**Background**

Steel erectors and fabrication shops drill large holes in beams and plates that are too heavy to bring to a bench machine. They need a portable magnetic drilling machine: a drill press that an electromagnet holds to the work. One person carries it, sets it on the mark and feeds it by hand.

**Goals**

- Drive annular cutters of 12 to 60 mm with 19.05 mm flatted shanks. Those with 50 mm of cutting depth stand about 55 mm out of their socket. Go through plate up to 40 mm thick.
- Bring coolant to the teeth from inside the cutter, and push the slug out without tools.
- Take twist drills with Morse 3 shanks (DIN 228) that stand up to 200 mm out of the taper. Head travel at least 150 mm.
- Reach at least 15 m/min with a 12 mm cutter, and be able to run a 60 mm cutter at no more than 30 m/min.
- Give 2,500 N of feed for at most 250 N at the operator's hand, and hold against that feed on 10 mm plate.
- The head stays at the height where it is left.
- The drill can't start unless the magnet grips. It stops if the grip is lost, and doesn't restart by itself after a power cut.

**Constraints**

- At most 16 kg without cutter, and at most 500 mm high with the head lowered.
- Stands wholly on a beam flange 100 mm wide.
- 230 V single phase, at most 2,000 W.
- Electrical safety to EN 62841-1. Used in workshops and on sites, among steel dust, swarf and coolant.
- 3,000 a year. A mid-priced professional tool: cost matters, but not ahead of grip and life.
- The maker is a power-tool firm with machining, gear cutting, sheet metal work and assembly. It has regular suppliers of castings, forgings, mouldings, extrusions, springs, heat treatment, coatings, electronics and motors.

The designer's answer:

Heights are above the work with the head down. Distances "back" are from the spindle axis.

**1. Grip sets the plan.** The feed pushes the head up at the spindle and tips the machine about the magnet's rear edge. The magnet is 168 x 84 x 49 mm and starts 39 mm behind the spindle, so a 60 mm cutter clears it by 9 mm. The pull it needs is 2,500 x 207 / 84 = 6.2 kN.

Two round poles of 51 mm stand in ring grooves that hold the coils. A 10 mm plate carries away about π x 51 x 10 mm² x 2.0 T = 3.2 mWb per pole, or 1.57 T over the pole face. With the return through the rim, that gives about 7.5 kN. The margin is thin, so every millimetre of overhang counts. At 84 mm wide, the magnet can still shift 8 mm either way on a 100 mm flange.

**2. The motor stands on the gearbox.** Beside the spindle it would save height. But motor and spindle nose then need about 76 mm between their axes, which puts the spindle some 43 mm further forward. The magnet would need 2,500 x 250 / 84 = 7.4 kN, all that it has. Stacked, with the motor axis 18 mm behind the spindle, the machine is 438 mm high and within the limit.

**3. A fast motor and two gears.** A single-phase induction motor of this power weighs well over 10 kg, and the magnet body alone takes about 4 kg of the 16. A 1,600 W universal motor has under 2 kg of field and armature, but runs at 16,000 rpm.

- Low gear: 16,000 x 9/41 x 11/40 x 13/45 = 279 rpm.
- High gear: the middle stage becomes 17/34, which gives 507 rpm.

A speed dial alone would have to slow the motor to 5,000 rpm for a 60 mm cutter at 30 m/min (159 rpm), where its own fan cools it poorly. In low gear it turns at 9,100 rpm.

**4. Changing gear.** Both middle pairs add up to 51 teeth of module 1, so they share a 25.5 mm centre distance. A double gear slides 19 mm on a long key. With 7 mm faces, 5 mm of that is neutral. A quarter-turn knob moves it through a fork, and a sprung ball holds each position. Gears and shafts are case-hardened 16MnCr5.

**5. Thrust stays at the nose.** A 34 mm shoulder on the spindle pushes on a 61906 bearing, which pushes on the casing. This slim bearing keeps the nose at 57.5 mm, but the thrust is too heavy for its series, so a thrust bearing has to join it.

**6. Guide and feed.** A steel dovetail slide runs between two aluminium rails of one extruded section. A guide cut into the frame would save two pieces, but once worn it would cost the whole frame. Four set screws press one rail on the slide. They take up wear, and their friction holds the head.

The rack pinion has 12 teeth of module 1.5, so its radius is 9 mm. The hand acts 155 x cos 20° = 146 mm from the shaft's axis, and needs 2,500 x 9 / 146 = 154 N before friction. A 20-tooth pinion would need 257 N. Three turns make the 170 mm stroke.

The feed shaft goes in from the handle side, past the rack. The rack's tips are 7.95 mm from its axis, so the shaft's far end is 15 mm across and runs in a 6902 bearing. A 20 mm journal wouldn't pass.

**7. The cutter end.** An arbor with a Morse 3 shank sits in the spindle, so twist drills fit once it is out. Its 19.08 mm bore takes the cutters, and two M10 screws bear on their flats. Coolant enters through a ring that stands still round the arbor. The cutter's pilot pin lifts a plunger, which opens the coolant's way. Its spring, at 8 N shut and about 40 N after 65 mm, later pushes the slug out.

**8. No grip, no drilling.** A reed sensor in the rear pole feeds the holding coil of the motor switch. It sits 7 mm above the sole, where the field is strong only on steel of useful thickness. Losing flux or mains drops the switch, and only the green button closes it again.

A power cut also frees the magnet, and 14.2 kg can then fall off a beam. So a ratchet strap, 25 mm wide and 3 m long, comes loose in the box; it isn't in the model yet. It goes through the frame's carrying loop, down behind the switch box and round the work, and is pulled tight before drilling. Down the front it would cover the stop button, so the instructions must show its way; the loop's strength in a fall is to be tested.

**9. An earthed stand and an insulated head.** The stand's metal is earthed. The head has no earth core, so glass-filled nylon encloses the motor. The commutator ends 8 mm below the top bearing, whose metal leads to the spindle. Two lips inside the cap's seam lengthen the way from the brush holders to the outside.

**Making 3,000 a year**

- Frame, gear casing, gear plate: die-cast A380, with draft and cored pockets; seats and bores machined from up to 1 mm of stock.
- Magnet body: S235, milled, sole ground.
- Housing, cap, baffle, cable box: PA6-GF30 V0 mouldings with walls of 2 to 2.5 mm.
- Gears, pinion shafts, spindle: turned, cut, case-hardened, ground on their seats.
- Feed shaft and rack: 42CrMo4, teeth induction hardened. By estimate, soft flanks would pit at full feed.
- Slide: C45, milled. Rails: 6061, extruded and sawn.
- Panels: 2 mm 5052 sheet, laser cut. The rear one also cools the triac and rectifier.
- Grips: phenolic, moulded on steel rods.
- Arbor, plunger, coolant ring: turned.

**Bought in:** coils, motor set, switches, bearings, seals, screws, glands, conduit and safety strap.

**Assembly**

1. Pot the coils and reed sensor in the magnet; bolt on the frame; screw in the rails and press in the feed shaft's bush.
2. Press the spindle with its lower bearing into the casing. Add seal, upper bearing, key, gear and circlip from above.
3. Mesh both gear shafts, the double gear and the fork on the bench; lower them in together. Fit shift rod and selector.
4. Press the armature into the gear plate and close the gearbox. Fit the housing with field and baffle, then brushes and cap.
5. Pin and screw on the slide, then the rack. Build the arbor and push it into the taper. Lower the head between the rails and fit the upper stop.
6. Fit the gib screws. Push in the feed shaft; fit its bearing and end disc.
7. Fit conduit, cable box and cord, then both panels.
8. Screw in the handles; set the gib screws.

**Check against the brief**

| Target | Verdict |
|---|---|
| Cutters 12 to 60 mm, 19.05 mm shank | Met for room and fit: 9 mm to the magnet at 60 mm, bore 19.08 mm. Cutting at 60 mm is to be tested |
| 40 mm plate | Met: the arbor's face stops 11 mm above the work, so a 55 mm projection reaches 44 mm. The last 6 mm of a 50 mm cutting depth go unused |
| Inner coolant, slug ejection | To be tested. The coolant tank has still to be designed; only the tapped holes for its bracket are drawn |
| Morse 3 drills, 200 mm out | Met for room: the spindle's face rises to 248 mm, though a drill this long has to be fitted before the machine is set down. The rails' strength there is to be tested |
| Travel 150 mm | Met: 170 mm |
| 15 m/min at 12 mm | Met: 19 m/min |
| 30 m/min at 60 mm | To be tested: low gear gives 53 m/min at full motor speed, so the dial must hold the motor steady at 9,100 rpm under load |
| 250 N at the hand | To be tested: 154 N without friction, an estimated 205 to 230 N with it |
| Hold 2,500 N on 10 mm plate | To be tested: about 7.5 kN against 6.2 kN |
| Head stays put | To be tested |
| Start and restart safety | Not met on 7 to 9 mm plate, where the drill may start without enough grip; the rest is to be tested |
| 16 kg | Met as drawn: 14.2 kg. Strap, coolant tank, cutter guard and the changes still due must share the 1.8 kg left |
| 500 mm high | Met: 438 mm |
| 100 mm flange | Met: 84 mm |
| 230 V, 2,000 W | Met: 1,700 W |
| EN 62841-1 | To be tested, with a high-voltage test and a pull on the cord, which its gland alone holds |
| Steel dust, swarf, coolant | To be tested: the motor's air slots are open |
| Mid-priced | Not costed |

**Trade-offs, and three changes still due**

The model still lacks all three: a sensor that closes only from 10 mm up, the slip clutch, and a thrust bearing at the nose.

- The grip has only a fifth in hand. The sensor may also close on plate of 7 to 9 mm, which can't hold full feed. Before release it must close only from 10 mm up, which shuts out thinner plate. The pull-in and the height in the pole that do this have to be found by trial; whether it can tell 9 mm from 10 is to be tested. If the grip tests fall short, the magnet and its poles have to grow longer, within what the other additions leave of the 1.8 kg.
- The nose bearing exceeds the usual thrust rule for light series: 2,500 N against about 1,100 N, a quarter of its static rating. Its life at full feed in low gear is an estimated 1,500 hours. Before release, a thrust bearing must take the feed off it; its size and room in the nose have still to be settled.
- There is no slip clutch. A thermal cut-out protects the motor, but a sudden jam reaches the gear teeth. It also wrenches the machine round its cutter, so a slip clutch must be added before release, which may make the gearbox taller. The torque at which it slips and its place among the gears have still to be worked out.
- With a 200 mm drill just touching the work, 130 mm of the slide is in the rails, and each rail hangs on three M5 screws. The pull on the screws and the rails' bending have to be worked out first; then this needs a load test.
- Armature resonances probably lie within the dial's range; listen for them on the first samples. Their speeds must be calculated too. If they do lie there, the top bearing's rubber sleeve or the dial's range must be changed to keep them apart.
- The conduit's slack loop stands about 80 mm beyond the cable box on the far side, though it can be pushed aside.

design.py (build123d, millimetres) builds the pieces and their assembly, and ends with product, the parts list, where each made piece names the folder of its shop programs. Its other words: bodies: what moves as one, the first standing still; joins: how the copies of a body hold; joints: a tree, each at 0 in the pose drawn; holds_by: the pair that keeps a setting, or hand, or load; stops: copies that meet at the end of a range; loops: pins that close a linkage; couples: gears, screws, belts and cables; followers: pushed along until they touch; springs: their two ends; cables: drawn only; order: each copy with the way it comes from, and how far; show: about six seconds of the product at work; along: threaded on before the wire is fixed; pushed: stays until it is moved on; slings: cloth or cord fast to two bodies; in_place: wound, tied or threaded where it sits; yearly: how many are made in a year; spec: the ratings, loads, sizes and flows of such a product. Part 1 of 4:

FILE: design.py
"""Magnetic drilling machine: 230 V, 1600 W, two gears, Morse 3 spindle, 170 mm stroke.

The spindle stands on x = y = 0, the column behind it (+x), the controls face -y.
Heights are those with the head fully down.
"""
from functools import cache
from math import acos, atan2, cos, degrees, dist, pi, radians, sin, sqrt, tan

from build123d import *


DRAFT, CORE_DRAFT, STOCK, WALL, LEAD_IN = 1, 1.5, 0.5, 2.5, 0.5  # outside, on cores; machining stock of castings; plastic wall; chamfer of bores
PITCH = {3: 0.5, 4: 0.7, 5: 0.8, 6: 1, 8: 1, 10: 1.5, 12: 1.5, 16: 1.5}
CLEAR = {3: 3.4, 4: 4.5, 5: 5.5, 6: 6.6}
TIGHT, HUB_FIT, RING_FIT, KEY_PLAY, CENTRE_HOLE = 0.03, 0.045, 0.015, 0.16, 2.5  # interference of needle cups, wheels and ball bearings; play in keyways; depth of centre holes

# Magnet
MAGNET_X, MAGNET_L, MAGNET_W, MAGNET_H, MAGNET_EDGE = 123, 168, 84, 49, 1.5
POLES, POLE_D, GROOVE_D, GROOVE_DEPTH, POTTING, LINK_W = (-41, 41), 51, 75, 31, 4, 14
BOLT_X, BOLT_Y, BOLT_SEAT, BOLT_TAP, SEAT_H = (123, 183), 24, 66, 13, 16
LEAD_X, LEAD_D, GROMMET_Z = 140, 10, (60, BOLT_SEAT)
BOLTS = [(x, y) for x in BOLT_X for y in (-BOLT_Y, BOLT_Y)]
REED_D, REED_Z, REED_L = 5, 7, 20  # in the rear pole, where the field is strong only on steel that is thick enough to hold
GUARD_X, GUARD_Z, GUARD_TAP = (49, 69), 40, 10  # two M5 for the guard, on the far side

# Frame and panels
FRAME_Y, FRAME_TOP, COLUMN_FRONT, COLUMN_BACK = 41, 301, 80.5, 110
BOX_BACK, BOX_BOTTOM, BOX_TOP, PLINTH_Y, PLINTH_BACK = 205, 57, 198, 39.5, 196
LOOP_CENTRE, LOOP_R, LOOP_DEPTH, LOOP_Y, FINGERS = (82, 171), 131, 20, 10, (27, 38, 49, 60)
LOOP_CORES = [(10.5, LOOP_R - 11, 72.5), *[(7.5, LOOP_R - 9, a + 5.5) for a in FINGERS], (9, LOOP_R - 9.5, 21.5), (9, LOOP_R - 12, 15.5)]  # in the grip's ends and ridges: size, radius, angle
FEED_X, FEED_Z, BULGE_R, EYE_D, EYE_NEAR, EYE_FAR, LUG_ANGLE = 110, 225, 24, 43, 43, 47, 110
FEED_BORE, FEED_SEAT, FEED_SHOULDER, FEED_HOLE = 32, 28, 39.2, 24  # bush, 6902 bearing
LEDGE_X, CHANNEL_X, CHANNEL_Y, GIB_ROOM = 94.5, 104, 37, 0.5
PANEL_X, PANEL_Z, PANEL_W, PANEL_H, PANEL_R, PANEL_T = 152.5, 126, 91, 128, 13, 2
PANEL_SCREWS = [(x, z) for x in (-35, 35) for z in (-55, 55)]
SWITCH_X, MOTOR_SWITCH_Z, FUSE_Z, ROCKER_Z, DIAL_X, DIAL_Z, LAMP_Z = 17, 26, -10, -36, -18, -37, -11
MOTOR_CUTOUT, ROCKER_CUTOUT, FUSE_HOLE, DIAL_HOLE, LAMP_HOLE = (23, 46), (22, 28), 12.2, 8.2, 8
DIAL_R, TICK_L, TICK_W, TICKS, DIAL_SWEEP, KNOB_D, KNOB_H, KNOB_RIBS = 15.5, 3, 0.3, 13, 270, 19, 17, 24
KNOB_SCREW_Z, KNOB_HUB_D, KNOB_BORE, KNOB_HUB_Z = 10.5, 13.5, 6.1, (6, KNOB_H - 2)  # the set screw pulls on a brass hub
EARTH_TABS = (DIAL_X, LAMP_Z + 14), (25, 54)  # on the front and the rear panel
ROOM_X, ROOM_Z, ROOM_W, ROOM_H, LIP, PANEL_TAP = 154, 129.5, 92, 127, 4.5, 8
WALL_OPENINGS = [(SWITCH_X, 0, 26, 104, 4), (DIAL_X, DIAL_Z, 20, 20, 9), (DIAL_X, LAMP_Z + 6, 12, 26, 5)]  # x, z, width, height, radius
REAR_SCREWS = [(x, z) for x in (-43, 43) for z in (-40, 40)]
EARTH_SCREW, EARTH_Y, EARTH_SPOT, CORD_Z, CONDUIT_FOOT, SPOT = (41, 2), 22, 9, 108, (149, 24), 0.8
BOARD_W, BOARD_H, BOARD_T, STANDOFF_L = 68, 88, 1.6, 10
BOARD_SCREWS = [(x, y) for x in (-29, 29) for y in (-39, 39)]
TRIAC_SCREW, RECTIFIER_SCREW, RECTIFIER_H = (3.75, 7.5), (0, -54), 6.3
TRIAC_LEGS = [(TRIAC_SCREW[0] + x, TRIAC_SCREW[1] + 16.5) for x in (-5.5, 0, 5.5)]  # gate, anode 2, anode 1
SOCKETS = {  # the board's plug-in headers: first pin, pitch, ways, height
    "motor": ((-11.25, 36), (7.5, 0), ("motor L", "field 1", "field 2", "motor N"), 15),
    "magnet": ((-26.25, -27), (7.5, 0), ("live", "magnet L", "reed 1", "reed 2", "hold", "lamp N", "magnet N", "neutral"), 15),
    "dial": ((27, -7.7), (0, -2.5), ("dial 1", "dial 2", "dial 3"), 6),
    "tacho": ((-27, -5), (0, -2.5), ("tacho 1", "tacho 2"), 6)}
PADS = {name: (x + k * dx, y + k * dy) for (x, y), (dx, dy), ways, _ in SOCKETS.values() for k, name in enumerate(ways)}

# Slide, rails and feed
STROKE, SLIDE_X, SLIDE_T, SLIDE_TOP, SLIDE_Y, SLIDE_LAND, DOVETAIL = 170, 80, 12, 263, 27, 1.5, 60
RAIL_BOTTOM, RAIL_FOOT_Y, RAIL_SCREW_Y, RAIL_SCREWS, RAIL_TOP_SCREW, RAIL_SINK, RAIL_TAP = 50, 21, 31.5, (72, 150), 278, 5.3, 17
GIB_X, GIB_SCREWS, GIB_BOSS = 87.5, (80, 140, 200, 260), 2.5
SLIDE_SCREWS, SLIDE_SINK = [(y, z) for y in (-16, 16) for z in (59, 203, 254)], 6.3
SLIDE_PINS, PIN_D, PIN_DEPTH, PIN_SLOT = [(16, 79), (-16, 227)], (8, 6), 10, (9, 6.12)  # the lower pin stands proud as the upper stop, the upper one lies in a slot
STOP_Y, STOP_Z, STOP_SIZE = 15, SLIDE_PINS[0][1] + STROKE + PIN_D[0] / 2, (11, 10, 30)  # the block that this pin meets
STOP_SCREWS = (STOP_Z + 7, STOP_Z + STOP_SIZE[2] - 7)
FEED_PINION, FEED_FACE, FEED_NECK, FEED_NECK_END, FEED_JOURNAL = (1.5, 12, 0.3), 18, 15, 33, 28  # module, teeth, shift
RACK_W, RACK_H, RACK_BOTTOM, RACK_TOP, RACK_GAPS, RACK_FOOT_SCREW, RACK_PIN, RACK_TOP_SCREW = 16, 12, 50.6, 262, 40, 71, 243, 254
FEED_HRC, FEED_CASE, RACK_BACKLASH = 52, 1, 0.12  # the teeth of pinion and rack are induction hardened and not ground
FEED_R = FEED_PINION[0] * FEED_PINION[1] / 2
RACK_LINE = FEED_X - FEED_R - FEED_PINION[0] * FEED_PINION[2]
RACK_BACK = RACK_LINE + FEED_PINION[0] - RACK_H
HUB_D, HUB_END_D, HUB_BACK, HUB_CONE, HUB_END = 38, 33, 45, 52, 65
HANDLE_ROOT, HANDLE_TILT, HANDLE_SEAT, HANDLE_ANGLES = 51.5, 20, 12, (60, 180, 300)
ROD_D, ROD_END, GRIP_START, GRIP_NECK, GRIP_BALL, GRIP_D = 10, 158, 37, 14, 155, 28
ROD_THREAD, ROD_RELIEF, SPIGOT_D, SPIGOT_L = 7, (6.6, 1.5), 9.96, 9  # the M8 x 1 holds the rod in; its spigot takes the bending in a reamed socket
ROD_GROOVE, ROD_KNURL = 130, (140, 155)  # they key the grip

# Gearbox: (module, teeth, shift) of pinion and wheel
FIRST_STAGE, LOW_STAGE = ((0.8, 9, 0.4), (0.8, 41, -0.4)), ((1, 11, 0.4), (1, 40, -0.4))
HIGH_STAGE, LAST_STAGE, BACKLASH = ((1, 17, 0), (1, 34, 0)), ((1, 13, 0.3), (1, 45, -0.3)), 0.06
MOTOR_X, FIRST_ANGLE = 18, 20
BOSS_TOP, SPINDLE_GEAR_Z, SPINDLE_GEAR_H, LOW_Z, FACE, FORK_GROOVE, SHIFT = 203.5, 204, 18, 226, 7, 2.5, 19  # the middle 5 mm of the shift are neutral
FIRST_WHEEL_Z, SLIDING_D, GEAR_HUB_D, GEAR_SEAT_D, WHEEL_SEAT_D, FIRST_NECK = 262.5, 12, 24, 21, 12, 9
THRUST_T, CUP_SINK, TOPPING = 1.2, 0.3, 0.4  # thrust washers; needle cups below their faces; tips are cut back by this share of the shift
SPINDLE_KEY, LONG_KEY = (6, 16, 213), (4, 36, 245)  # DIN 6885: width, length, height of the middle
SHIFT_ROD, ROD_FOOT, FORK_T, FORK_H, FORK_WEB_Y, FORK_W = (21, 25), 196, 2, 22, 36, 22
SELECTOR_X, SELECTOR_Z, SELECTOR_BOSS, SELECTOR_FACE, SELECTOR_D, SELECTOR_FLOOR, SELECTOR_RIM = 13.5, 234, 50, 50.5, 40, 42.5, 4.9
SELECTOR_SWING, SELECTOR_BAR, SELECTOR_WALL, CRANK_D, CRANK_SLOT = 45, (35, 8, 12), 3.5, 8, 8.6  # swing to either side of neutral
SELECTOR_STEP, SELECTOR_LEAD = SELECTOR_D - 3.2, (0.3, 0.85)  # the O-ring's seat on the knob; depth and length of its lead-in
RAMP, RAMP_ANGLE, RAMP_R = 0.4, 20, 2  # lead-in of the O-ring's bore in the casing, to ISO 3601-2: depth, angle, radius of its edge
SELECTOR_THROW = SHIFT / 2 / sin(radians(SELECTOR_SWING))
DETENT_R, BALL_D, DETENT_HOLE, DETENT_WIRE, DETENT_D, DETENT_L, DETENT_FREE = 13, 4, (3, 1.5), 0.5, 3.8, 11.5, 15.5  # ball, its holes and its spring

# Gear casing and gear plate
NOSE_D, NOSE_Z, BODY_Z, FLANGE_Z, CASING_TOP, FLANGE_HALF, BODY_HALF, SIDE_R, TIE = 57.5, 115, 186, 263, 278, 47, 45, 110, 36
BACK_Y, FOOT_X, FOOT_TOP, WAIST_X, SHOULDER_X, SHOULDER_Z, WEB_Y, BRIDGE_Y = 40, 64.5, 89, 69.5, 66, 183, 3, 25
PAD_W, PAD_Z, RATING_Z, DRIFT_W, DRIFT_Z, NOTCH_W = 30, (198, 253), (256, 276), 10, (156, 184), 8
ROOM_D, ROOM_FLOOR, PLATE_D, PLATE_Z, PLATE_H, GEAR_ROOM_D = 84.5, 190, 85, 271, 11, 48
LOWER_BEARING_Z, SEAL_Z, UPPER_BEARING_Z, BOSSES_D = 116, 184.5, 192, 64
DOWEL_R, DOWEL_ANGLE, DOWEL_D, DOWEL_DEPTH, DOWEL_SLOT = 37.5, 225, 4, 7, (5, 4.05, 5.5)  # keeps the gear plate from turning
TANK_X, TANK_Z, TANK_BOSS = 74.5, (205, 250), 44  # two M5 for the coolant tank's bracket, on the far side
PLATE_SEAL, PLATE_BEARING, PLATE_BOSS, PLATE_RING, PLATE_HUB = 13, 17.5, 29, 3.5, 35  # above the plate's underside

# Motor housing, cap and cable box
BAND_TOP, HOUSING_TOP, HOUSING_HALF, HOUSING_TAPER, LABEL_TOP, LABEL_RISE = 298, 388, 44.2, 1.6, 363, 1.2
CAP_H, CAP_HALF, CAP_R, CAP_TIE, CAP_STEP, CAP_SEAT, CAP_LAMP_Z = 50, 41.4, 8, 29.5, 32, 27, 33
CAP_SCREWS = [(x, y) for x in (-CAP_TIE, CAP_TIE) for y in (-CAP_TIE, CAP_TIE)]
VENTS, VENT_PITCH, VENT_W, VENT_H, VENT_Z = 5, 7.5, 3.5, 23, 19
FIELD_D, FIELD_SEAT, FIELD_Z, FIELD_H, FIELD_SCREW_Y, BAFFLE_Z, TOP_BEARING_Z = 76, 76.06, 326, 45, 32.5, 305, 412
OUTLETS, RIB_ANGLE, BAFFLE_HALF = (-28, -22, -12.6, -6.3, 0, 6.3, 12.6, 22, 28), 22.5, 41
BAFFLE_H, FIELD_SCREWS = FIELD_Z - BAFFLE_Z, [(0, -FIELD_SCREW_Y), (0, FIELD_SCREW_Y)]
BRUSH_SCREWS, COMMUTATOR_D, AIR_SLOT_X, WIRE_HOLE = [(x, y) for x in (-10.5, 10.5) for y in (-26, 26)], 28, 30, (9, 315)
CREEPAGE, SEAM_LIP, CAP_PLAY = 8, (30, 1.6, 3), 0.3  # from live to touchable parts; length, thickness and height of the lips inside the cap's seam, and their play
CBOX_W, CBOX_H, CBOX_Z, CBOX_SPLIT, CBOX_DEPTH, CBOX_SEAT, CBOX_BOSS = 57, 68, 313, 56, 20.5, 16, 43
CBOX_SCREWS = [(x, z) for x in (-22.5, 22.5) for z in (-28, 28)]
CBOX_COLLAR = 11.8  # inside the cable box, round each screw's head
STRIP_Y, STRIP_Z, STRIP_SCREWS, STRIP_WAYS = 51, 328, (-19.5, 19.5), (-4, 4, -12, 12)  # terminal strip in the cable box, with the motor on its inner ways
TACHO_Z, TACHO_SCREWS = TOP_BEARING_Z + 11.5, [(-17, 0), (17, 0)]
CONDUIT_D, CONDUIT_R, CONDUIT_Z, CONDUIT_PITCH = 14, 58, (380, 422), 5
CONDUIT_BORE, CONDUIT_SEAT, GLAND_FLOOR, HEAD_BEND = 9.6, 20, 4, 40  # each end sits on the sleeve of its gland, and runs straight so far
CONDUIT_BOW, BOW_R = ((215, 105, 424), (145, 165, 418)), 50  # the slack for the stroke lies behind the motor

# Spindle and arbor: Morse taper 3 to DIN 228, bore for 19.05 mm flatted cutter shanks
MT3_D, MT3_TAPER, MT3_DEPTH, MT3_RELIEF, MT3_SLOT, MT3_TANG = 23.825, 19.922, 84, 20.2, (8.2, 78, 105), (7.9, 74, 94)
SPINDLE_Z, SPINDLE_D, SPINDLE_TOP = 78, 34, 225
ARBOR_Z, ARBOR_D, ARBOR_SHOULDER, ARBOR_SEAT_D, SHANK_D, SHANK_DEPTH, SET_SCREW_Z = 11, 43.5, 44, 30, 19.08, 24, 21.5
RING_D, RING_H, RING_Z, RING_SEALS, INLET_ANGLE, INLET_SPOT = 50, 29, 58.7, (-10, 10), 50, (13, 1)
VALVE_Z, PLUNGER_BORE, PLUNGER_ROOF, PLUNGER_HEAD, PLUNGER_TRAVEL = 43, 16, 145, 8, 65  # for cuts 50 deep with a pilot pin 14 longer than its cutter


def polar(r, angle, centre=(0, 0)):
    return centre[0] + r * cos(radians(angle)), centre[1] + r * sin(radians(angle))


def heading(a, b):
    return degrees(atan2(b[1] - a[1], b[0] - a[0]))


def apart(stage):
    return stage[0][0] * (stage[0][1] + stage[1][1]) / 2


def tip_d(module, teeth, shift):
    return module * (teeth + 2 + 2 * shift - 2 * TOPPING * max(shift, 0))


SPINDLE, MOTOR = (0, 0), (MOTOR_X, 0)
FIRST = polar(apart(FIRST_STAGE), FIRST_ANGLE, MOTOR)
_last, _low, _far = apart(LAST_STAGE), apart(LOW_STAGE), dist(SPINDLE, FIRST)
SECOND = polar(_last, heading(SPINDLE, FIRST) - degrees(acos((_last**2 + _far**2 - _low**2) / (2 * _last * _far))))
SLIDE_BACK, FORK_Z, HIGH_Z = SLIDE_X + SLIDE_T, LOW_Z + FACE + (FORK_GROOVE - FORK_T) / 2, LOW_Z + FACE + FORK_GROOVE
DOWEL, LEAD_L = polar(DOWEL_R, DOWEL_ANGLE), LEAD_IN / tan(radians(30))
RACK_PITCH = pi * FEED_PINION[0]
RACK_FIRST_GAP = FEED_Z - 37 * RACK_PITCH
UP, DOWN, FRONT, BACK, NEAR, FAR = (0, 0, 1), (0, 0, -1), (-1, 0, 0), (1, 0, 0), (0, -1, 0), (0, 1, 0)
ON_Z = (Align.CENTER, Align.CENTER, Align.MIN)


def facing(point, way):
    """The plane through a point whose normal is `way`; on an upright plane, local y is up."""
    return Plane(point, x_dir=(1, 0, 0) if abs(way[2]) == 1 else Vector(UP).cross(Vector(way)), z_dir=way)


def at(point, way=UP):
    return facing(point, way).location


def turned(outline):
    """A solid of revolution about Z from (diameter, z) points."""
    with BuildPart() as part:
        with BuildSketch(Plane.XZ):
            Polygon(*[(d / 2, z) for d, z in outline], align=None)
        revolve(axis=Axis.Z)
    return part.part


def stepped(z, *runs, edge=0.5):
    """The (diameter, z) points of a shaft from z up, through runs of (diameter, end), with chamfered ends."""
    points = []
    for d, end in runs:
        points += [(d, z), (d, end)]
        z = end
    (d0, z0), (d1, z1) = points[0], points[-1]
    return [(d0 - 2 * edge, z0), (d0, z0 + edge), *points[1:-1], (d1, z1 - edge), (d1 - 2 * edge, z1)] if edge else points


def eased(outline, leads):
    """A shaft's outline with lead-ins, for a seal or a bearing, at the top of these diameters: {diameter: (depth, angle)}."""
    points = []
    for (d, z), after in zip(outline, outline[1:]):
        if d in leads and after[0] < d:
            depth, angle = leads[d]
            points += [(d, z - depth / tan(radians(angle))), (d - 2 * depth, z)]
        else:
            points.append((d, z))
    return list(dict.fromkeys([*points, outline[-1]]))


def shaft(outline):
    return turned([(0, outline[0][1]), *outline, (0, outline[-1][1])])


def ring(bore, outside, z0, z1):
    return turned([(bore, z0), (outside, z0), (outside, z1), (bore, z1)])


def cone(d, z0, z1, angle=CORE_DRAFT):
    """A pin or boss that is d across at z0 and narrows toward z1."""
    return shaft([(d, z0), (d - 2 * abs(z1 - z0) * tan(radians(angle)), z1)])


def block(x0, x1, y0, y1, z0, z1):
    return Solid.make_box(x1 - x0, y1 - y0, z1 - z0, Plane((x0, y0, z0)))


def drafted(sketch, height, angle, edge=0):
    """A sketch drawn up along z with draft; edge rounds its top."""
    with BuildPart() as part:
        with BuildSketch():
            add(sketch)
        extrude(amount=height)
        if angle:
            draft([f for f in part.faces() if abs(f.normal_at().Z) < 0.5], Plane.XY, angle)
        if edge:
            fillet(part.edges().group_by(Axis.Z)[-1], edge)
    return part.part


def raised(plane, w, h, r, height, angle=CORE_DRAFT, edge=0):
    """A drafted pad or pocket with round corners, standing on a plane."""
    with BuildSketch() as outline:
        RectangleRounded(w, h, r)
    return plane.location * drafted(outline.sketch, height, angle, edge)


def parted(side, half):
    """A side outline, a sketch or (x, z) points, drafted both ways from the parting at y = 0."""
    with BuildSketch() as outline:
        Polygon(*side, align=None) if isinstance(side, list) else add(side)
    with BuildPart() as part:
        add(Plane.XZ.location * drafted(outline.sketch, half, DRAFT))
        mirror(about=Plane.XZ)
    return part.part


def tapped(m, length):
    """A blind thread that goes down from z = 0, with the tap drill's run-out."""
    return shaft(stepped(-length - 2 * PITCH[m], (m - PITCH[m], -length), (m, 0), edge=0))


def reamed(d, depth):
    """A blind dowel hole that goes down from z = 0, with the drill's run-out."""
    return shaft(stepped(-depth - 0.6, (d - 0.2, -depth), (d, 0), edge=0))


def mouth(d, z):
    """The 30 degree lead-in of a seat that goes down from z."""
    return shaft([(d, z - LEAD_L), (d + 2 * LEAD_IN, z)])


def centre_hole(z, way=UP):
    return at((0, 0, z), way) * turned([(0, -CENTRE_HOLE), (2 * CENTRE_HOLE * tan(radians(30)), 0), (0, 0)])


def near(shapes, *point):
    return shapes.sort_by_distance((*point, 0)[:3])[0]


def tooth_gaps(gear, z0, z1):
    """The gaps of a 20 degree involute gear; a tooth lies on +x."""
    module, teeth, shift = gear
    base, root, tip = module * teeth / 2 * cos(radians(20)), module * (teeth / 2 + shift - 1.25), tip_d(*gear) / 2 + 0.1
    involute = lambda a: tan(a) - a
    half = (pi / 2 + 2 * shift * tan(radians(20)) - BACKLASH / module) / teeth + involute(radians(20))
    flank = lambda r: polar(r, degrees(pi / teeth - half + involute(acos(min(base / r, 1)))))
    start = max(base, root + 0.2)
    with BuildSketch() as gap:
        with BuildLine():
            Polyline((flank(root)[0], 0), flank(root), flank(start))
            ThreePointArc(flank(start), flank(0.6 * start + 0.4 * tip), flank(tip))
            Line(flank(tip), (tip + 0.2, 0))
            mirror(about=Plane.XZ)
        make_face()
    with BuildPart() as gaps:
        with BuildSketch(Plane.XY.offset(z0)):
            with PolarLocations(0, teeth, start_angle=180 / teeth):
                add(gap.sketch)
        extrude(amount=z1 - z0)
    return gaps.part

def pillow(half, half_y=None, corner=5):
    """The motor's section: a square with bulging sides."""
    with BuildSketch() as section:
        with Locations((half - SIDE_R, 0)):
            Circle(SIDE_R)
        for centre in ((SIDE_R - half, 0), (0, SIDE_R - (half_y or half)), (0, (half_y or half) - SIDE_R)):
            with Locations(centre):
                Circle(SIDE_R, mode=Mode.INTERSECT)
        if corner:
            fillet([v for v in section.vertices() if abs(v.X * v.Y) > 100], corner)
    return section.sketch


def pillow_block(half, z0, z1, angle, corner=5):
    return Pos(0, 0, z0) * drafted(pillow(half, corner=corner), z1 - z0, angle)


# ---------------------------------------------------------------- the stand

def magnet_grooves():
    with BuildSketch() as grooves:
        with Locations([(x, 0) for x in POLES]):
            Circle(GROOVE_D / 2)
            Circle(POLE_D / 2, mode=Mode.SUBTRACT)
        Rectangle(LINK_W, LINK_W)
    return grooves.sketch

def make_magnet_body():
    with BuildPart() as part:
        Box(MAGNET_L, MAGNET_W, MAGNET_H, align=ON_Z)
        chamfer(part.edges().filter_by(Axis.Z), MAGNET_EDGE)
        chamfer(part.edges().filter_by(Plane.XY), 1)
        extrude(magnet_grooves(), GROOVE_DEPTH, UP, mode=Mode.SUBTRACT)
        with Locations((0, 0, MAGNET_H)):
            Hole(LEAD_D / 2, MAGNET_H - GROOVE_DEPTH)
        with Locations([(x - MAGNET_X, y, MAGNET_H) for x, y in BOLTS]):
            add(tapped(6, BOLT_TAP), mode=Mode.SUBTRACT)
        with Locations((POLES[1], 0, MAGNET_H)):
            Hole(REED_D / 2 + 0.05, MAGNET_H - REED_Z)
        with Locations([at((x - MAGNET_X, MAGNET_W / 2, GUARD_Z), FAR) for x in GUARD_X]):
            add(tapped(5, GUARD_TAP), mode=Mode.SUBTRACT)
    return part.part


def carrying_loop():
    """The frame's grip, with four finger hollows."""
    with BuildPart() as part:
        with BuildSketch(Plane.XZ) as side:
            with Locations(LOOP_CENTRE):
                Circle(LOOP_R)
                Circle(LOOP_R - LOOP_DEPTH, mode=Mode.SUBTRACT)
            with Locations([Location(polar(LOOP_R - LOOP_DEPTH - 6.5, a, LOOP_CENTRE), 225) for a in FINGERS]):
                Circle(13, mode=Mode.SUBTRACT)
            fillet([v for v in side.vertices() if v.Y > BOX_TOP], 5.5)
            with Locations((CHANNEL_X + 1, BOX_TOP - 6)):
                Rectangle(BOX_BACK - CHANNEL_X - 2, LOOP_R, align=Align.MIN, mode=Mode.INTERSECT)
            fillet(side.vertices().group_by(Axis.X)[-1].sort_by(Axis.Y)[-1], 40)
        extrude(amount=LOOP_Y)
        draft([f for f in part.faces() if abs(f.normal_at().Y) < 0.5], Plane.XZ, DRAFT)
        fillet([e for e in part.edges().group_by(Axis.Y)[0] if e.center().X > CHANNEL_X + 2 and e.center().Z > BOX_TOP - 5], 4)
        mirror(about=Plane.XZ)
        with BuildPart(mode=Mode.SUBTRACT):  # cored from the far side
            with BuildSketch(mode=Mode.PRIVATE) as hollow:
                SlotArc(Edge.make_circle(LOOP_R - 7, Plane(LOOP_CENTRE), FINGERS[0] - 3, 75), 6)
            add(Plane.XZ.offset(-LOOP_Y - 1).location * drafted(hollow.sketch, 2 * LOOP_Y - 3, 3))
            for d, r, a in LOOP_CORES:
                x, z = polar(r, a, LOOP_CENTRE)
                add(at((x, 0, z), FAR) * cone(d, LOOP_Y + 1, 4.5 - LOOP_Y, 3))
    return part.part


def frame_window():
    """The front panel's recess. The wall behind it carries the feed force and is open only for the controls"""
    with BuildPart() as part:
        for x, z, w, h, r in WALL_OPENINGS:
            add(raised(facing((PANEL_X + x, PANEL_T - FRAME_Y, PANEL_Z + z), FAR), w, h, r, LIP, 3))
        add(raised(facing((PANEL_X, PANEL_T - FRAME_Y, PANEL_Z), NEAR), PANEL_W + 0.6, PANEL_H + 0.6, PANEL_R + 0.3, 3, 0))
    return part.part


@cache
def frame_room():
    """The switch box's room, cored from the far side round the bosses of the screws"""
    floor = PANEL_T + LIP - FRAME_Y
    with BuildPart() as part:
        add(raised(facing((ROOM_X, FRAME_Y, ROOM_Z), NEAR), ROOM_W, ROOM_H, 7, FRAME_Y - floor, DRAFT))
        with Locations([at((PANEL_X + x, 0, PANEL_Z + z), FAR) for x, z in PANEL_SCREWS]):
            add(cone(10, floor, floor + PANEL_TAP - LIP, 3), mode=Mode.SUBTRACT)
        for (x, z), top in (*[(screw, FRAME_Y) for screw in REAR_SCREWS], (EARTH_SCREW, EARTH_Y + STOCK)):
            add(raised(facing((ROOM_X + x * 1.05, floor, ROOM_Z + z), FAR), 14, 9.6, 4, top - floor, 0.6), mode=Mode.SUBTRACT)
    return part.part


@cache
def frame_channel():
    """The column's channel with its pockets, cored from the front."""
    middle, length = (MAGNET_H + FRAME_TOP) / 2, FRAME_TOP - MAGNET_H + 20
    start = LEDGE_X - STOCK - 1
    with BuildPart() as part:
        add(raised(facing((COLUMN_FRONT - 2, 0, middle), BACK), 2 * CHANNEL_Y - 0.4, length, 3, LEDGE_X - STOCK - COLUMN_FRONT + 2))
        add(raised(facing((start, 0, middle), BACK), 44, length - 4, 3, CHANNEL_X - start, 3, 1.5))
        for z0, z1 in ((MAGNET_H + 4, RAIL_SCREWS[0] - 6), (RAIL_SCREWS[0] + 6, RAIL_SCREWS[1] - 6), (RAIL_SCREWS[1] + 6, BOX_TOP - 5.5),
                       (FEED_Z + BULGE_R, RAIL_TOP_SCREW - 6), (RAIL_TOP_SCREW + 6, FRAME_TOP - 5)):
            for y in (-31, 31):
                add(raised(facing((start, y, (z0 + z1) / 2), BACK), 10, z1 - z0, 2.5, CHANNEL_X - start, 3, 1.5))
        with Locations([at((0, y, z), BACK) for y in (-RAIL_SCREW_Y, RAIL_SCREW_Y) for z in (*RAIL_SCREWS, RAIL_TOP_SCREW)]):
            add(cone(3.9, start, CHANNEL_X + 1, 2))
        with BuildPart() as bulge:
            with BuildSketch(mode=Mode.PRIVATE) as mouth:
                Rectangle(2 * CHANNEL_Y - 1.6, 2 * BULGE_R + 1)
            add(at((start, 0, FEED_Z - 5), BACK) * drafted(mouth.sketch, FEED_X + BULGE_R - 5 - start, CORE_DRAFT))
            fillet(bulge.edges().group_by(Axis.X)[-1].sort_by(Axis.Z)[-1], BULGE_R - 6)
            fillet(bulge.edges().filter_by_position(Axis.X, start + 1, BOX_BACK), 1.5)
    return part.part


@cache
def frame_hollow_foot():
    """The plinth's hollow round the ribbed bolt bosses, cored from below"""
    with BuildPart() as part:
        add(raised(facing((PANEL_X - 3, 0, MAGNET_H - 2), UP), 85, 2 * PLINTH_Y - 7, 3, BOX_BOTTOM - MAGNET_H + 5, 3, 1.5))
        with Locations(BOLTS):
            add([cone(15, BOX_BOTTOM + 3, MAGNET_H - 3, 3), raised(facing((0, 0, BOX_BOTTOM + 3), DOWN), 5.5, 28, 1, 14, 3)], mode=Mode.SUBTRACT)
            add(cone(6.2, MAGNET_H - 2, BOLT_SEAT - 3, 2))
    return part.part


@cache
def frame_casting():
    with BuildPart() as part:
        with BuildSketch(mode=Mode.PRIVATE) as side:
            Polygon((COLUMN_FRONT, BOX_BOTTOM), (BOX_BACK, BOX_BOTTOM), (BOX_BACK, BOX_TOP), (FEED_X + BULGE_R, BOX_TOP), (FEED_X + BULGE_R, FEED_Z + BULGE_R),
                    (COLUMN_BACK, FEED_Z + BULGE_R), (COLUMN_BACK, FRAME_TOP), (COLUMN_FRONT, FRAME_TOP), align=None)
            for corner, r in (((BOX_BACK, BOX_BOTTOM), 12), ((BOX_BACK, BOX_TOP), 15), ((FEED_X + BULGE_R, BOX_TOP), 4),
                              ((FEED_X + BULGE_R, FEED_Z + BULGE_R), BULGE_R - 3), ((COLUMN_BACK, FEED_Z + BULGE_R), 2), ((COLUMN_BACK, FRAME_TOP), 4)):
                fillet(near(side.vertices(), *corner), r)
        add(parted(side.sketch, FRAME_Y))
        chamfer([e for e in part.edges().filter_by(Axis.Z) if abs(e.center().Y) > 1 and e.center().X < COLUMN_FRONT + 1], 1.2)
        add(parted([(COLUMN_FRONT + 2, MAGNET_H - 2 * STOCK), (PLINTH_BACK, MAGNET_H - 2 * STOCK), (PLINTH_BACK, BOX_BOTTOM + 4), (COLUMN_FRONT + 2, BOX_BOTTOM + 4)], PLINTH_Y))
        add(carrying_loop())
        for way, height in ((NEAR, EYE_NEAR + STOCK), (FAR, EYE_FAR)):
            with Locations(at((FEED_X, 0, FEED_Z), way)):
                add(cone(EYE_D, FRAME_Y - 1, height, 5))
            with Locations([at((x, 0, z), way) for x, z in (polar(EYE_D / 2 + 1, a, (FEED_X, FEED_Z)) for a in (LUG_ANGLE, LUG_ANGLE + 180))]):
                add(cone(13, FRAME_Y - 1, FRAME_Y + 1, 5))
        with Locations([at((GIB_X + 1, 0, z), FAR) for z in GIB_SCREWS]):
            add(cone(11, FRAME_Y - 1, FRAME_Y + GIB_BOSS, 5))
        add([frame_window(), frame_room(), frame_channel(), frame_hollow_foot()], mode=Mode.SUBTRACT)
        for way, d, floor in ((NEAR, FEED_BORE, CHANNEL_Y - 4), (FAR, FEED_SEAT, FEED_SHOULDER + STOCK), (FAR, FEED_HOLE, CHANNEL_Y - 4)):
            with Locations(at((FEED_X, 0, FEED_Z), way)):
                add(cone(d - 2 * STOCK, EYE_FAR + 1, floor), mode=Mode.SUBTRACT)
    return part.part


PANEL_TAPS = [(PANEL_X + x, PANEL_T - FRAME_Y, PANEL_Z + z) for x, z in PANEL_SCREWS]
REAR_TAPS, EARTH = [(ROOM_X + x, FRAME_Y, ROOM_Z + z) for x, z in REAR_SCREWS], (ROOM_X + EARTH_SCREW[0], EARTH_Y, ROOM_Z + EARTH_SCREW[1])


def make_frame():
    with BuildPart() as part:
        add(frame_casting())
        split(bisect_by=Plane.XY.offset(MAGNET_H))
        add(block(SLIDE_X, LEDGE_X, -CHANNEL_Y, CHANNEL_Y + GIB_ROOM, 0, FRAME_TOP + 1), mode=Mode.SUBTRACT)
        with Locations(at((FEED_X, -EYE_NEAR, FEED_Z), NEAR)):
            add(shaft(stepped(-10, (FEED_BORE, 0), (EYE_D + 2, 1), edge=0)), mode=Mode.SUBTRACT)
        with Locations(at((FEED_X, EYE_FAR, FEED_Z), FAR)):
            CounterBoreHole(FEED_HOLE / 2, FEED_SEAT / 2, EYE_FAR - FEED_SHOULDER, 14)
        with BuildSketch(facing((sum(BOLT_X) / 2, -BOLT_Y - 6.5, BOLT_SEAT + SEAT_H / 2), FAR)):  # seat of the bolts
            SlotCenterToCenter(BOLT_X[1] - BOLT_X[0] + 12, SEAT_H)
        extrude(amount=FRAME_Y + BOLT_Y + 6.5, mode=Mode.SUBTRACT)
        with Locations([at((x, y, MAGNET_H), DOWN) for x, y in BOLTS]):
            Hole(CLEAR[6] / 2, 20)
        with Locations(at((LEAD_X, 0, MAGNET_H), DOWN)):
            Hole(LEAD_D / 2 + 1, 20)
        with Locations([at(p, NEAR) for p in PANEL_TAPS] + [at(p, FAR) for p in (*REAR_TAPS, EARTH)]):
            add(tapped(4, PANEL_TAP), mode=Mode.SUBTRACT)
        add(at(EARTH, FAR) * cone(EARTH_SPOT, 0, 2 * STOCK, 0), mode=Mode.SUBTRACT)  # bare metal for the earth
        with Locations([at((GIB_X, FRAME_Y + GIB_BOSS, z), FAR) for z in GIB_SCREWS]):
            Hole(2.5, 8)
        with Locations([at((LEDGE_X, y, z), FRONT) for y in (-RAIL_SCREW_Y, RAIL_SCREW_Y) for z in RAIL_SCREWS]):
            add(tapped(5, RAIL_TAP), mode=Mode.SUBTRACT)
        with Locations([at((COLUMN_BACK, y, RAIL_TOP_SCREW), BACK) for y in (-RAIL_SCREW_Y, RAIL_SCREW_Y)]):
            CounterBoreHole(CLEAR[5] / 2, 5, SPOT, 17)
        with Locations([at((COLUMN_BACK, STOP_Y, z), BACK) for z in STOP_SCREWS]):
            CounterBoreHole(CLEAR[5] / 2, 4.5, SPOT, 10)
        with Locations(at((BOX_BACK, 0, CORD_Z), BACK)):
            CounterBoreHole(8, 12, SPOT, 11)
        with Locations((*CONDUIT_FOOT, BOX_TOP)):
            CounterBoreHole(6, 10.5, SPOT, 11)
    return part.part


def dovetail_y(x):
    return SLIDE_Y - (SLIDE_BACK - SLIDE_LAND - x) / tan(radians(DOVETAIL))


RAIL_SECTION = [(COLUMN_FRONT, dovetail_y(COLUMN_FRONT)), (SLIDE_BACK - 0.8, dovetail_y(SLIDE_BACK - 0.8)), (SLIDE_BACK, dovetail_y(SLIDE_BACK - 0.8)),
                (SLIDE_BACK, RAIL_FOOT_Y), (LEDGE_X, RAIL_FOOT_Y), (LEDGE_X, CHANNEL_Y), (COLUMN_FRONT, CHANNEL_Y)]


def make_rail(side=-1):
    with BuildPart() as part:
        with BuildSketch(Plane.XY.offset(RAIL_BOTTOM)):
            Polygon(*[(x, side * y) for x, y in RAIL_SECTION], align=None)
        extrude(amount=FRAME_TOP - RAIL_BOTTOM)
        with Locations([at((COLUMN_FRONT, side * RAIL_SCREW_Y, z), FRONT) for z in RAIL_SCREWS]):
            CounterBoreHole(CLEAR[5] / 2, 4.5, RAIL_SINK)
        with Locations(at((COLUMN_FRONT, side * RAIL_SCREW_Y, RAIL_TOP_SCREW), FRONT)):
            Hole(2.5)
    return part.part


def make_gib_rail():
    return make_rail(side=1)


FEED_OUTLINE = [*stepped(-EYE_FAR, (FEED_NECK, -FEED_FACE / 2), (tip_d(*FEED_PINION), FEED_FACE / 2), (FEED_NECK, FEED_NECK_END), (FEED_JOURNAL - 0.1, HUB_BACK))[:-2],
                (FEED_JOURNAL - 0.1, HUB_BACK), (HUB_D, HUB_BACK), (HUB_D, HUB_CONE), (HUB_END_D + 0.4, HUB_END - 1), (HUB_END_D - 1.6, HUB_END)]


def seat_cone(d):
    """Where the drill's point, on which a handle's spigot seats, is d across."""
    return (d - 8) / 2 / tan(radians(59))


def handle_place(angle):
    """A handle's axis, in the feed shaft's coordinates."""
    return Pos(0, 0, HANDLE_ROOT) * Rot(0, 0, angle) * Rot(0, 90 - HANDLE_TILT, 0)


def make_feed_shaft():
    with BuildPart() as part:
        add(shaft(FEED_OUTLINE))
        add(tooth_gaps(FEED_PINION, -FEED_FACE / 2, FEED_FACE / 2), mode=Mode.SUBTRACT)
        with Locations(at((0, 0, -EYE_FAR), DOWN)):
            add(tapped(6, 15), mode=Mode.SUBTRACT)
        with Locations([handle_place(a) * Pos(0, 0, HANDLE_SEAT) for a in HANDLE_ANGLES]):
            add([tapped(8, ROD_THREAD + 1.5), shaft([(8, 0), (ROD_D, seat_cone(ROD_D)), (ROD_D, SPIGOT_L)])], mode=Mode.SUBTRACT)
    return part.part


BUSH_OUTLINE = stepped(-5.8, (FEED_BORE + 0.07, 0), (40, HUB_BACK - EYE_NEAR))


def make_feed_bush():
    with BuildPart() as part:
        add(shaft(BUSH_OUTLINE))
        with Locations((0, 0, BUSH_OUTLINE[-1][1])):
            CounterSinkHole(FEED_JOURNAL / 2, FEED_JOURNAL / 2 + LEAD_IN, counter_sink_angle=90)
    return part.part


DISC_OUTLINE, DISC_SINK = stepped(0, (19, 1), (36, 5)), 13.44  # ISO 10642 M6


def make_end_disc():
    with BuildPart() as part:
        add(shaft(DISC_OUTLINE))
        with Locations((0, 0, DISC_OUTLINE[-1][1])):
            CounterSinkHole(CLEAR[6] / 2, DISC_SINK / 2, counter_sink_angle=90)
    return part.part


ROD_OUTLINE = [*[(d, HANDLE_SEAT + z) for d, z in ((6.6, -ROD_THREAD), (8, 0.7 - ROD_THREAD), (8, 0), (9.5, seat_cone(9.5)), (SPIGOT_D, 1), (SPIGOT_D, SPIGOT_L), (ROD_D, SPIGOT_L + 1))],
               (ROD_D, ROD_END - 1), (ROD_D - 2, ROD_END)]


@cache
def make_handle_rod():
    with BuildPart() as part:
        add(shaft(ROD_OUTLINE))
        add([ring(ROD_RELIEF[0], ROD_D, HANDLE_SEAT - ROD_RELIEF[1], HANDLE_SEAT), ring(ROD_D - 2, ROD_D + 1, ROD_GROOVE, ROD_GROOVE + 3)], mode=Mode.SUBTRACT)
    return part.part


def make_grip():
    with BuildPart() as part:
        with BuildSketch(Plane.XZ):
            with BuildLine():
                ball = CenterArc((0, GRIP_BALL), GRIP_D / 2, 90, -90)
                swell = TangentArc(ball @ 1, (GRIP_D / 2 - 1.2, GRIP_BALL - 22), tangent=ball % 1)
                TangentArc(swell @ 1, (GRIP_NECK / 2, GRIP_START), tangent=swell % 1)
                Polyline((GRIP_NECK / 2, GRIP_START), (0, GRIP_START), ball @ 0)
            make_face()
        revolve(axis=Axis.Z)
        add(make_handle_rod(), mode=Mode.SUBTRACT)
    return part.part


TICK_ANGLES = [90 - DIAL_SWEEP / 2 + k * DIAL_SWEEP / (TICKS - 1) for k in range(TICKS)]


def front_panel_blank():
    with BuildSketch() as blank:
        RectangleRounded(PANEL_W, PANEL_H, PANEL_R)
        with Locations(PANEL_SCREWS):
            Circle(CLEAR[4] / 2, mode=Mode.SUBTRACT)
        for z, cutout in ((MOTOR_SWITCH_Z, MOTOR_CUTOUT), (ROCKER_Z, ROCKER_CUTOUT)):
            with Locations((SWITCH_X, z)):
                Rectangle(*cutout, mode=Mode.SUBTRACT)
        for place, d in (((SWITCH_X, FUSE_Z), FUSE_HOLE), ((DIAL_X, DIAL_Z), DIAL_HOLE), ((DIAL_X, LAMP_Z), LAMP_HOLE)):
            with Locations(place):
                Circle(d / 2, mode=Mode.SUBTRACT)
    return blank.sketch


def make_front_panel():
    with BuildPart() as part:
        extrude(front_panel_blank(), PANEL_T, UP)
        with BuildSketch(Plane((DIAL_X, DIAL_Z, PANEL_T))):
            Circle(DIAL_R + TICK_W / 2)
            Circle(DIAL_R - TICK_W / 2, mode=Mode.SUBTRACT)
            with Locations([Rot(0, 0, a) * Pos(DIAL_R - TICK_L / 2, 0) for a in TICK_ANGLES]):
                Rectangle(TICK_L, TICK_W)
        extrude(amount=-0.3, mode=Mode.SUBTRACT)
    return part.part


def make_rear_panel():
    """Carries the board and cools the triac and the rectifier"""
    with BuildPart() as part:
        with BuildSketch():
            RectangleRounded(ROOM_W + 6, ROOM_H + 6, PANEL_R)
            with Locations(REAR_SCREWS):
                Circle(CLEAR[4] / 2, mode=Mode.SUBTRACT)
            with Locations(BOARD_SCREWS):
                Circle(2.1, mode=Mode.SUBTRACT)  # self-clinching M3 standoffs
            with Locations(TRIAC_SCREW, RECTIFIER_SCREW):
                Circle(CLEAR[3] / 2, mode=Mode.SUBTRACT)
        extrude(amount=PANEL_T)
    return part.part


def make_control_board():
    with BuildPart() as part:
        with BuildSketch():
            Rectangle(BOARD_W, BOARD_H)
            with Locations(BOARD_SCREWS):
                Circle(1.6, mode=Mode.SUBTRACT)
            with Locations(TRIAC_LEGS):
                Circle(0.6, mode=Mode.SUBTRACT)
            with Locations([PADS[name] for name in SOCKETS["motor"][2] + SOCKETS["magnet"][2]]):
                Circle(0.7, mode=Mode.SUBTRACT)
        extrude(amount=BOARD_T)
    return part.part


KNOB_SCREW_AXIS = at((0, 0, KNOB_SCREW_Z), BACK)

def make_knob_hub():
    """Knurled and moulded into the knob; its screw bears on the flat of the dial's shaft"""
    with BuildPart() as part:
        add(ring(KNOB_BORE, KNOB_HUB_D, *KNOB_HUB_Z))
        add(KNOB_SCREW_AXIS * cone(3, 0, KNOB_HUB_D, 0), mode=Mode.SUBTRACT)
    return part.part


def make_speed_knob():
    with BuildPart() as part:
        add(cone(KNOB_D, 0, KNOB_H, 3))
        fillet(part.edges().sort_by(Axis.Z)[-1], 1)
        with PolarLocations(0, KNOB_RIBS, start_angle=180 / KNOB_RIBS):
            add(Pos(KNOB_D / 2, 0) * Rot(0, -3, 0) * cone(1.5, KNOB_H + 1, 3, DRAFT), mode=Mode.SUBTRACT)
        add(raised(facing((-KNOB_D / 2 - 1, 0, 0), UP), 5, 2.5, 1, 2.5))
        add([shaft([(15.6, 0), (15.4, 4.5), (14.2, KNOB_HUB_Z[0])]), cone(KNOB_HUB_D, *KNOB_HUB_Z, 0)], mode=Mode.SUBTRACT)
        add(KNOB_SCREW_AXIS * cone(CLEAR[3], KNOB_D / 2, KNOB_BORE / 2, DRAFT), mode=Mode.SUBTRACT)
    return part.part

def dial_section():
    """The potentiometer's 6 mm shaft with its 4.5 mm flat."""
    with BuildSketch() as section:
        Circle(3)
        with Locations((3.5, 0)):
            Rectangle(4, 8, mode=Mode.SUBTRACT)
    return section.sketch


# ---------------------------------------------------------------- the head

def make_slide():
    with BuildPart() as part:
        with BuildSketch(Plane.XY.offset(MAGNET_H)):
            Polygon((SLIDE_X, 0), (SLIDE_BACK, 0), (SLIDE_BACK, SLIDE_Y), (SLIDE_BACK - SLIDE_LAND, SLIDE_Y), (SLIDE_X, dovetail_y(SLIDE_X)), align=None)
            mirror(about=Plane.XZ)
        extrude(amount=SLIDE_TOP - MAGNET_H)
        add(block(RACK_BACK, SLIDE_BACK, -RACK_W / 2 - 0.1, RACK_W / 2 + 0.1, MAGNET_H, SLIDE_TOP), mode=Mode.SUBTRACT)
        with Locations([at((SLIDE_BACK, y, z), BACK) for y, z in SLIDE_SCREWS]):
            CounterBoreHole(CLEAR[6] / 2, 5.5, SLIDE_SINK)
        for y, z, d in ((*SLIDE_PINS[0], PIN_D[0]), (0, RACK_PIN, 6), (0, RACK_FOOT_SCREW, CLEAR[6]), (0, RACK_TOP_SCREW, 5)):
            with Locations(at((SLIDE_BACK, y, z), BACK)):
                Hole(d / 2)
        with BuildSketch(facing((SLIDE_X, *SLIDE_PINS[1]), BACK)):
            SlotOverall(*PIN_SLOT, rotation=90)
        extrude(amount=SLIDE_T, mode=Mode.SUBTRACT)
    return part.part


def make_rack():
    module, slope = FEED_PINION[0], tan(radians(20))
    half = lambda x: RACK_PITCH / 4 + RACK_BACKLASH / 2 + x * slope
    with BuildPart() as part:
        add(block(RACK_BACK, RACK_BACK + RACK_H, -RACK_W / 2, RACK_W / 2, RACK_BOTTOM, RACK_TOP))
        with BuildSketch(Plane.XZ):
            with Locations([(RACK_LINE, RACK_FIRST_GAP + k * RACK_PITCH) for k in range(RACK_GAPS)]):
                Polygon(*[(x, side * half(x)) for x, side in ((-1.25 * module, -1), (module, -1), (module, 1), (-1.25 * module, 1))], align=None)
        extrude(amount=RACK_W, both=True, mode=Mode.SUBTRACT)
        with Locations(at((RACK_BACK + RACK_H, 0, RACK_TOP_SCREW), BACK)):
            CounterBoreHole(CLEAR[5] / 2, 4.5, RAIL_SINK)
        with Locations([at((RACK_BACK + RACK_H, 0, z), BACK) for z in (RACK_FOOT_SCREW, RACK_PIN)]):
            Hole(3)
    return part.part


def make_stop_block():
    with BuildPart() as part:
        with Locations((CHANNEL_X, STOP_Y, STOP_Z)):
            Box(*STOP_SIZE, align=(Align.MAX, Align.CENTER, Align.MIN))
        with Locations([at((CHANNEL_X, STOP_Y, z), BACK) for z in STOP_SCREWS]):
            Hole(2.5)
    return part.part


TIES = [(MOTOR_X + x, y) for x in (-TIE, TIE) for y in (-TIE, TIE)]
# Seats that are bored from above: centre, diameter, floor; 6004, shaft seal, 608 (it slides in on its shaft), HK0810
NEEDLE_SEAT, NOSE_SEAT = 12 - TIGHT, 47 - RING_FIT
CASING_SEATS = [(SPINDLE, 42 - RING_FIT, UPPER_BEARING_Z), (SPINDLE, 40, SEAL_Z), (FIRST, 22.03, BOSS_TOP - 7), (SECOND, NEEDLE_SEAT, BOSS_TOP - 10.5)]


@cache
def casing_room():
    """The gear room with its bosses, their seats and the holes that keep them thin, cored from above"""
    with BuildPart() as part:
        with Locations(MOTOR):
            add(cone(ROOM_D, CASING_TOP + 2, ROOM_FLOOR, 0.6))
            with PolarLocations(ROOM_D / 2, 4, start_angle=45):  # the gear plate stands on these ribs
                add(cone(7.6, ROOM_FLOOR, PLATE_Z + STOCK, 0.6), mode=Mode.SUBTRACT)
            with Locations(Rot(0, 0, DOWEL_ANGLE) * Pos(DOWEL_R + 3, 0, ROOM_FLOOR)):
                add(raised(Plane.XY, 15.4, 9.4, 4.5, PLATE_Z + STOCK - ROOM_FLOOR, 0.6), mode=Mode.SUBTRACT)
        add(raised(Plane((MOTOR_X, SELECTOR_FLOOR - SELECTOR_WALL + 5, ROOM_FLOOR)), SELECTOR_D, 10, 1, SELECTOR_Z + 22 - ROOM_FLOOR, 0.6), mode=Mode.SUBTRACT)  # the selector's floor
        with BuildSketch(mode=Mode.PRIVATE) as bosses:
            for centre, d in ((SPINDLE, 49), (FIRST, 29), (SECOND, 23), (SHIFT_ROD, 18)):
                with Locations(centre):
                    Circle(d / 2)
            Polygon(SPINDLE, SECOND, FIRST, align=None)
            with Locations((-30, 0)):
                Rectangle(23, 56)
            offset(amount=2)
            offset(amount=-2)
        add(Pos(0, 0, ROOM_FLOOR) * drafted(bosses.sketch, BOSS_TOP + STOCK - ROOM_FLOOR, 2), mode=Mode.SUBTRACT)
        for centre, d, floor in (*CASING_SEATS, (FIRST, 19, BODY_Z + 1.5), (SECOND, 9, BODY_Z + 2), (SHIFT_ROD, 6, BODY_Z + 3), ((25.5, -5), 5.5, BODY_Z + 1),
                                 ((23.5, 14), 6.5, BODY_Z + 2), ((13, 22), 5.5, BODY_Z + 2), *[(polar(21.3, a), 5.5, UPPER_BEARING_Z) for a in (-152, 152)]):
            with Locations(centre):
                add(cone(d - STOCK, BOSS_TOP + STOCK, floor + STOCK, DRAFT))
    return part.part


def casing_flange_pins():
    """Leads for the housing's screws, each between two cored holes."""
    places = [(tie, 5.2) for tie in TIES] + [(polar(47, a + by, MOTOR), 4.2) for a in range(45, 360, 90) for by in (-10, 10)]
    return [Pos(*place) * cone(d, CASING_TOP + 1, FLANGE_Z + 3) for place, d in places]


@cache
def casing_nose_bore():
    with BuildPart() as part:
        add(cone(47 - 2 * STOCK, NOSE_Z - 3, LOWER_BEARING_Z + 9 - STOCK))
        add(cone(45, LOWER_BEARING_Z, SEAL_Z - 3, 0.6))
        add(cone(32, SEAL_Z - 4, SEAL_Z + STOCK, 3))
    return part.part


@cache
def casing_back_pockets():
    """Pockets in the back plate and leads for its holes, cored from behind"""
    start = SLIDE_X + 2
    pocket = lambda y0, y1, z0, z1, floor: raised(facing((start, (y0 + y1) / 2, (z0 + z1) / 2), FRONT), abs(y1 - y0), z1 - z0, 2.8, start - floor, 2, 1.5)
    with BuildPart() as part:
        add(pocket(-21, 21, BODY_Z + 3, FLANGE_Z - 4.5, 55))
        add(Pos(*MOTOR) * cone(ROOM_D + 6, BODY_Z, FLANGE_Z, 0), mode=Mode.SUBTRACT)
        with Locations([at((0, y, z), BACK) for y, z in (*SLIDE_SCREWS[1:3], *SLIDE_SCREWS[4:], SLIDE_PINS[1])]):
            add(cone(14, 55, start, 2), mode=Mode.SUBTRACT)
        for side in (-1, 1):
            with BuildPart():
                add(pocket(2 * side, 21 * side, SHOULDER_Z - 24, BODY_Z - 1, 46))
                split(bisect_by=Plane((WAIST_X + 3, 0, SHOULDER_Z - 23), z_dir=(1, 0, 1)))
            for y0, y1, *rest in ((2, 36, FOOT_TOP + 1, SHOULDER_Z - 27, WAIST_X + 4.5), (22.5, 36, MAGNET_H + 5, FOOT_TOP - 3, FOOT_X + 4.5), (25.5, 36, SHOULDER_Z + 4, FLANGE_Z - 4.5, SHOULDER_X + 4.5),
                                  (25, 36, SHOULDER_Z - 24, SHOULDER_Z, WAIST_X + 4.5), (8, 19.5, 66, 73, FOOT_X + 4.5)):
                add(pocket(y0 * side, y1 * side, *rest))
        add([pocket(-19.5, 9, 78, FOOT_TOP - 3, FOOT_X + 4.5), pocket(-8, 8, MAGNET_H + 4, RING_Z + 3.5, FOOT_X + 4.5)])
        add(at((0, 0, RACK_FOOT_SCREW), BACK) * cone(11.8, start, FOOT_X - 2))  # takes the head of the rack's screw
        for y, z in (*SLIDE_SCREWS, *SLIDE_PINS):
            add(at((0, y, z), BACK) * cone(4.9, start, SLIDE_X - (PIN_DEPTH if z < FOOT_TOP else 18), 2))
    return part.part


def gearbox_body():
    """The fluted body under the flange, on the motor's axis."""
    with BuildPart() as part:
        with BuildSketch(Plane.XY.offset(BODY_Z - 2)) as section:
            add(pillow(FLANGE_HALF, BODY_HALF))
            with BuildSketch(mode=Mode.PRIVATE) as flute:
                corner = (TIE - 5.5, TIE - 5.5)
                Polygon(corner, polar(30, -10, corner), (2 * TIE, 2 * TIE), polar(30, 100, corner), align=None)
                fillet(near(flute.vertices(), *corner), 5.5)
            with PolarLocations(0, 4):
                add(flute.sketch, mode=Mode.SUBTRACT)
            fillet([v for v in section.vertices() if max(abs(v.X), abs(v.Y)) > TIE + 3 and abs(v.X * v.Y) > 100], 5)
        extrude(amount=FLANGE_Z - BODY_Z + 4)
        with BuildSketch(Plane.XZ) as belly:
            Polygon((0, BODY_Z - 2), (39, BODY_Z), (53, BODY_Z + 11), (53, FLANGE_Z + 2), (0, FLANGE_Z + 2), align=None)
            fillet(near(belly.vertices(), 39, BODY_Z), 10)
        revolve(axis=Axis.Z, mode=Mode.INTERSECT)
    return part.part
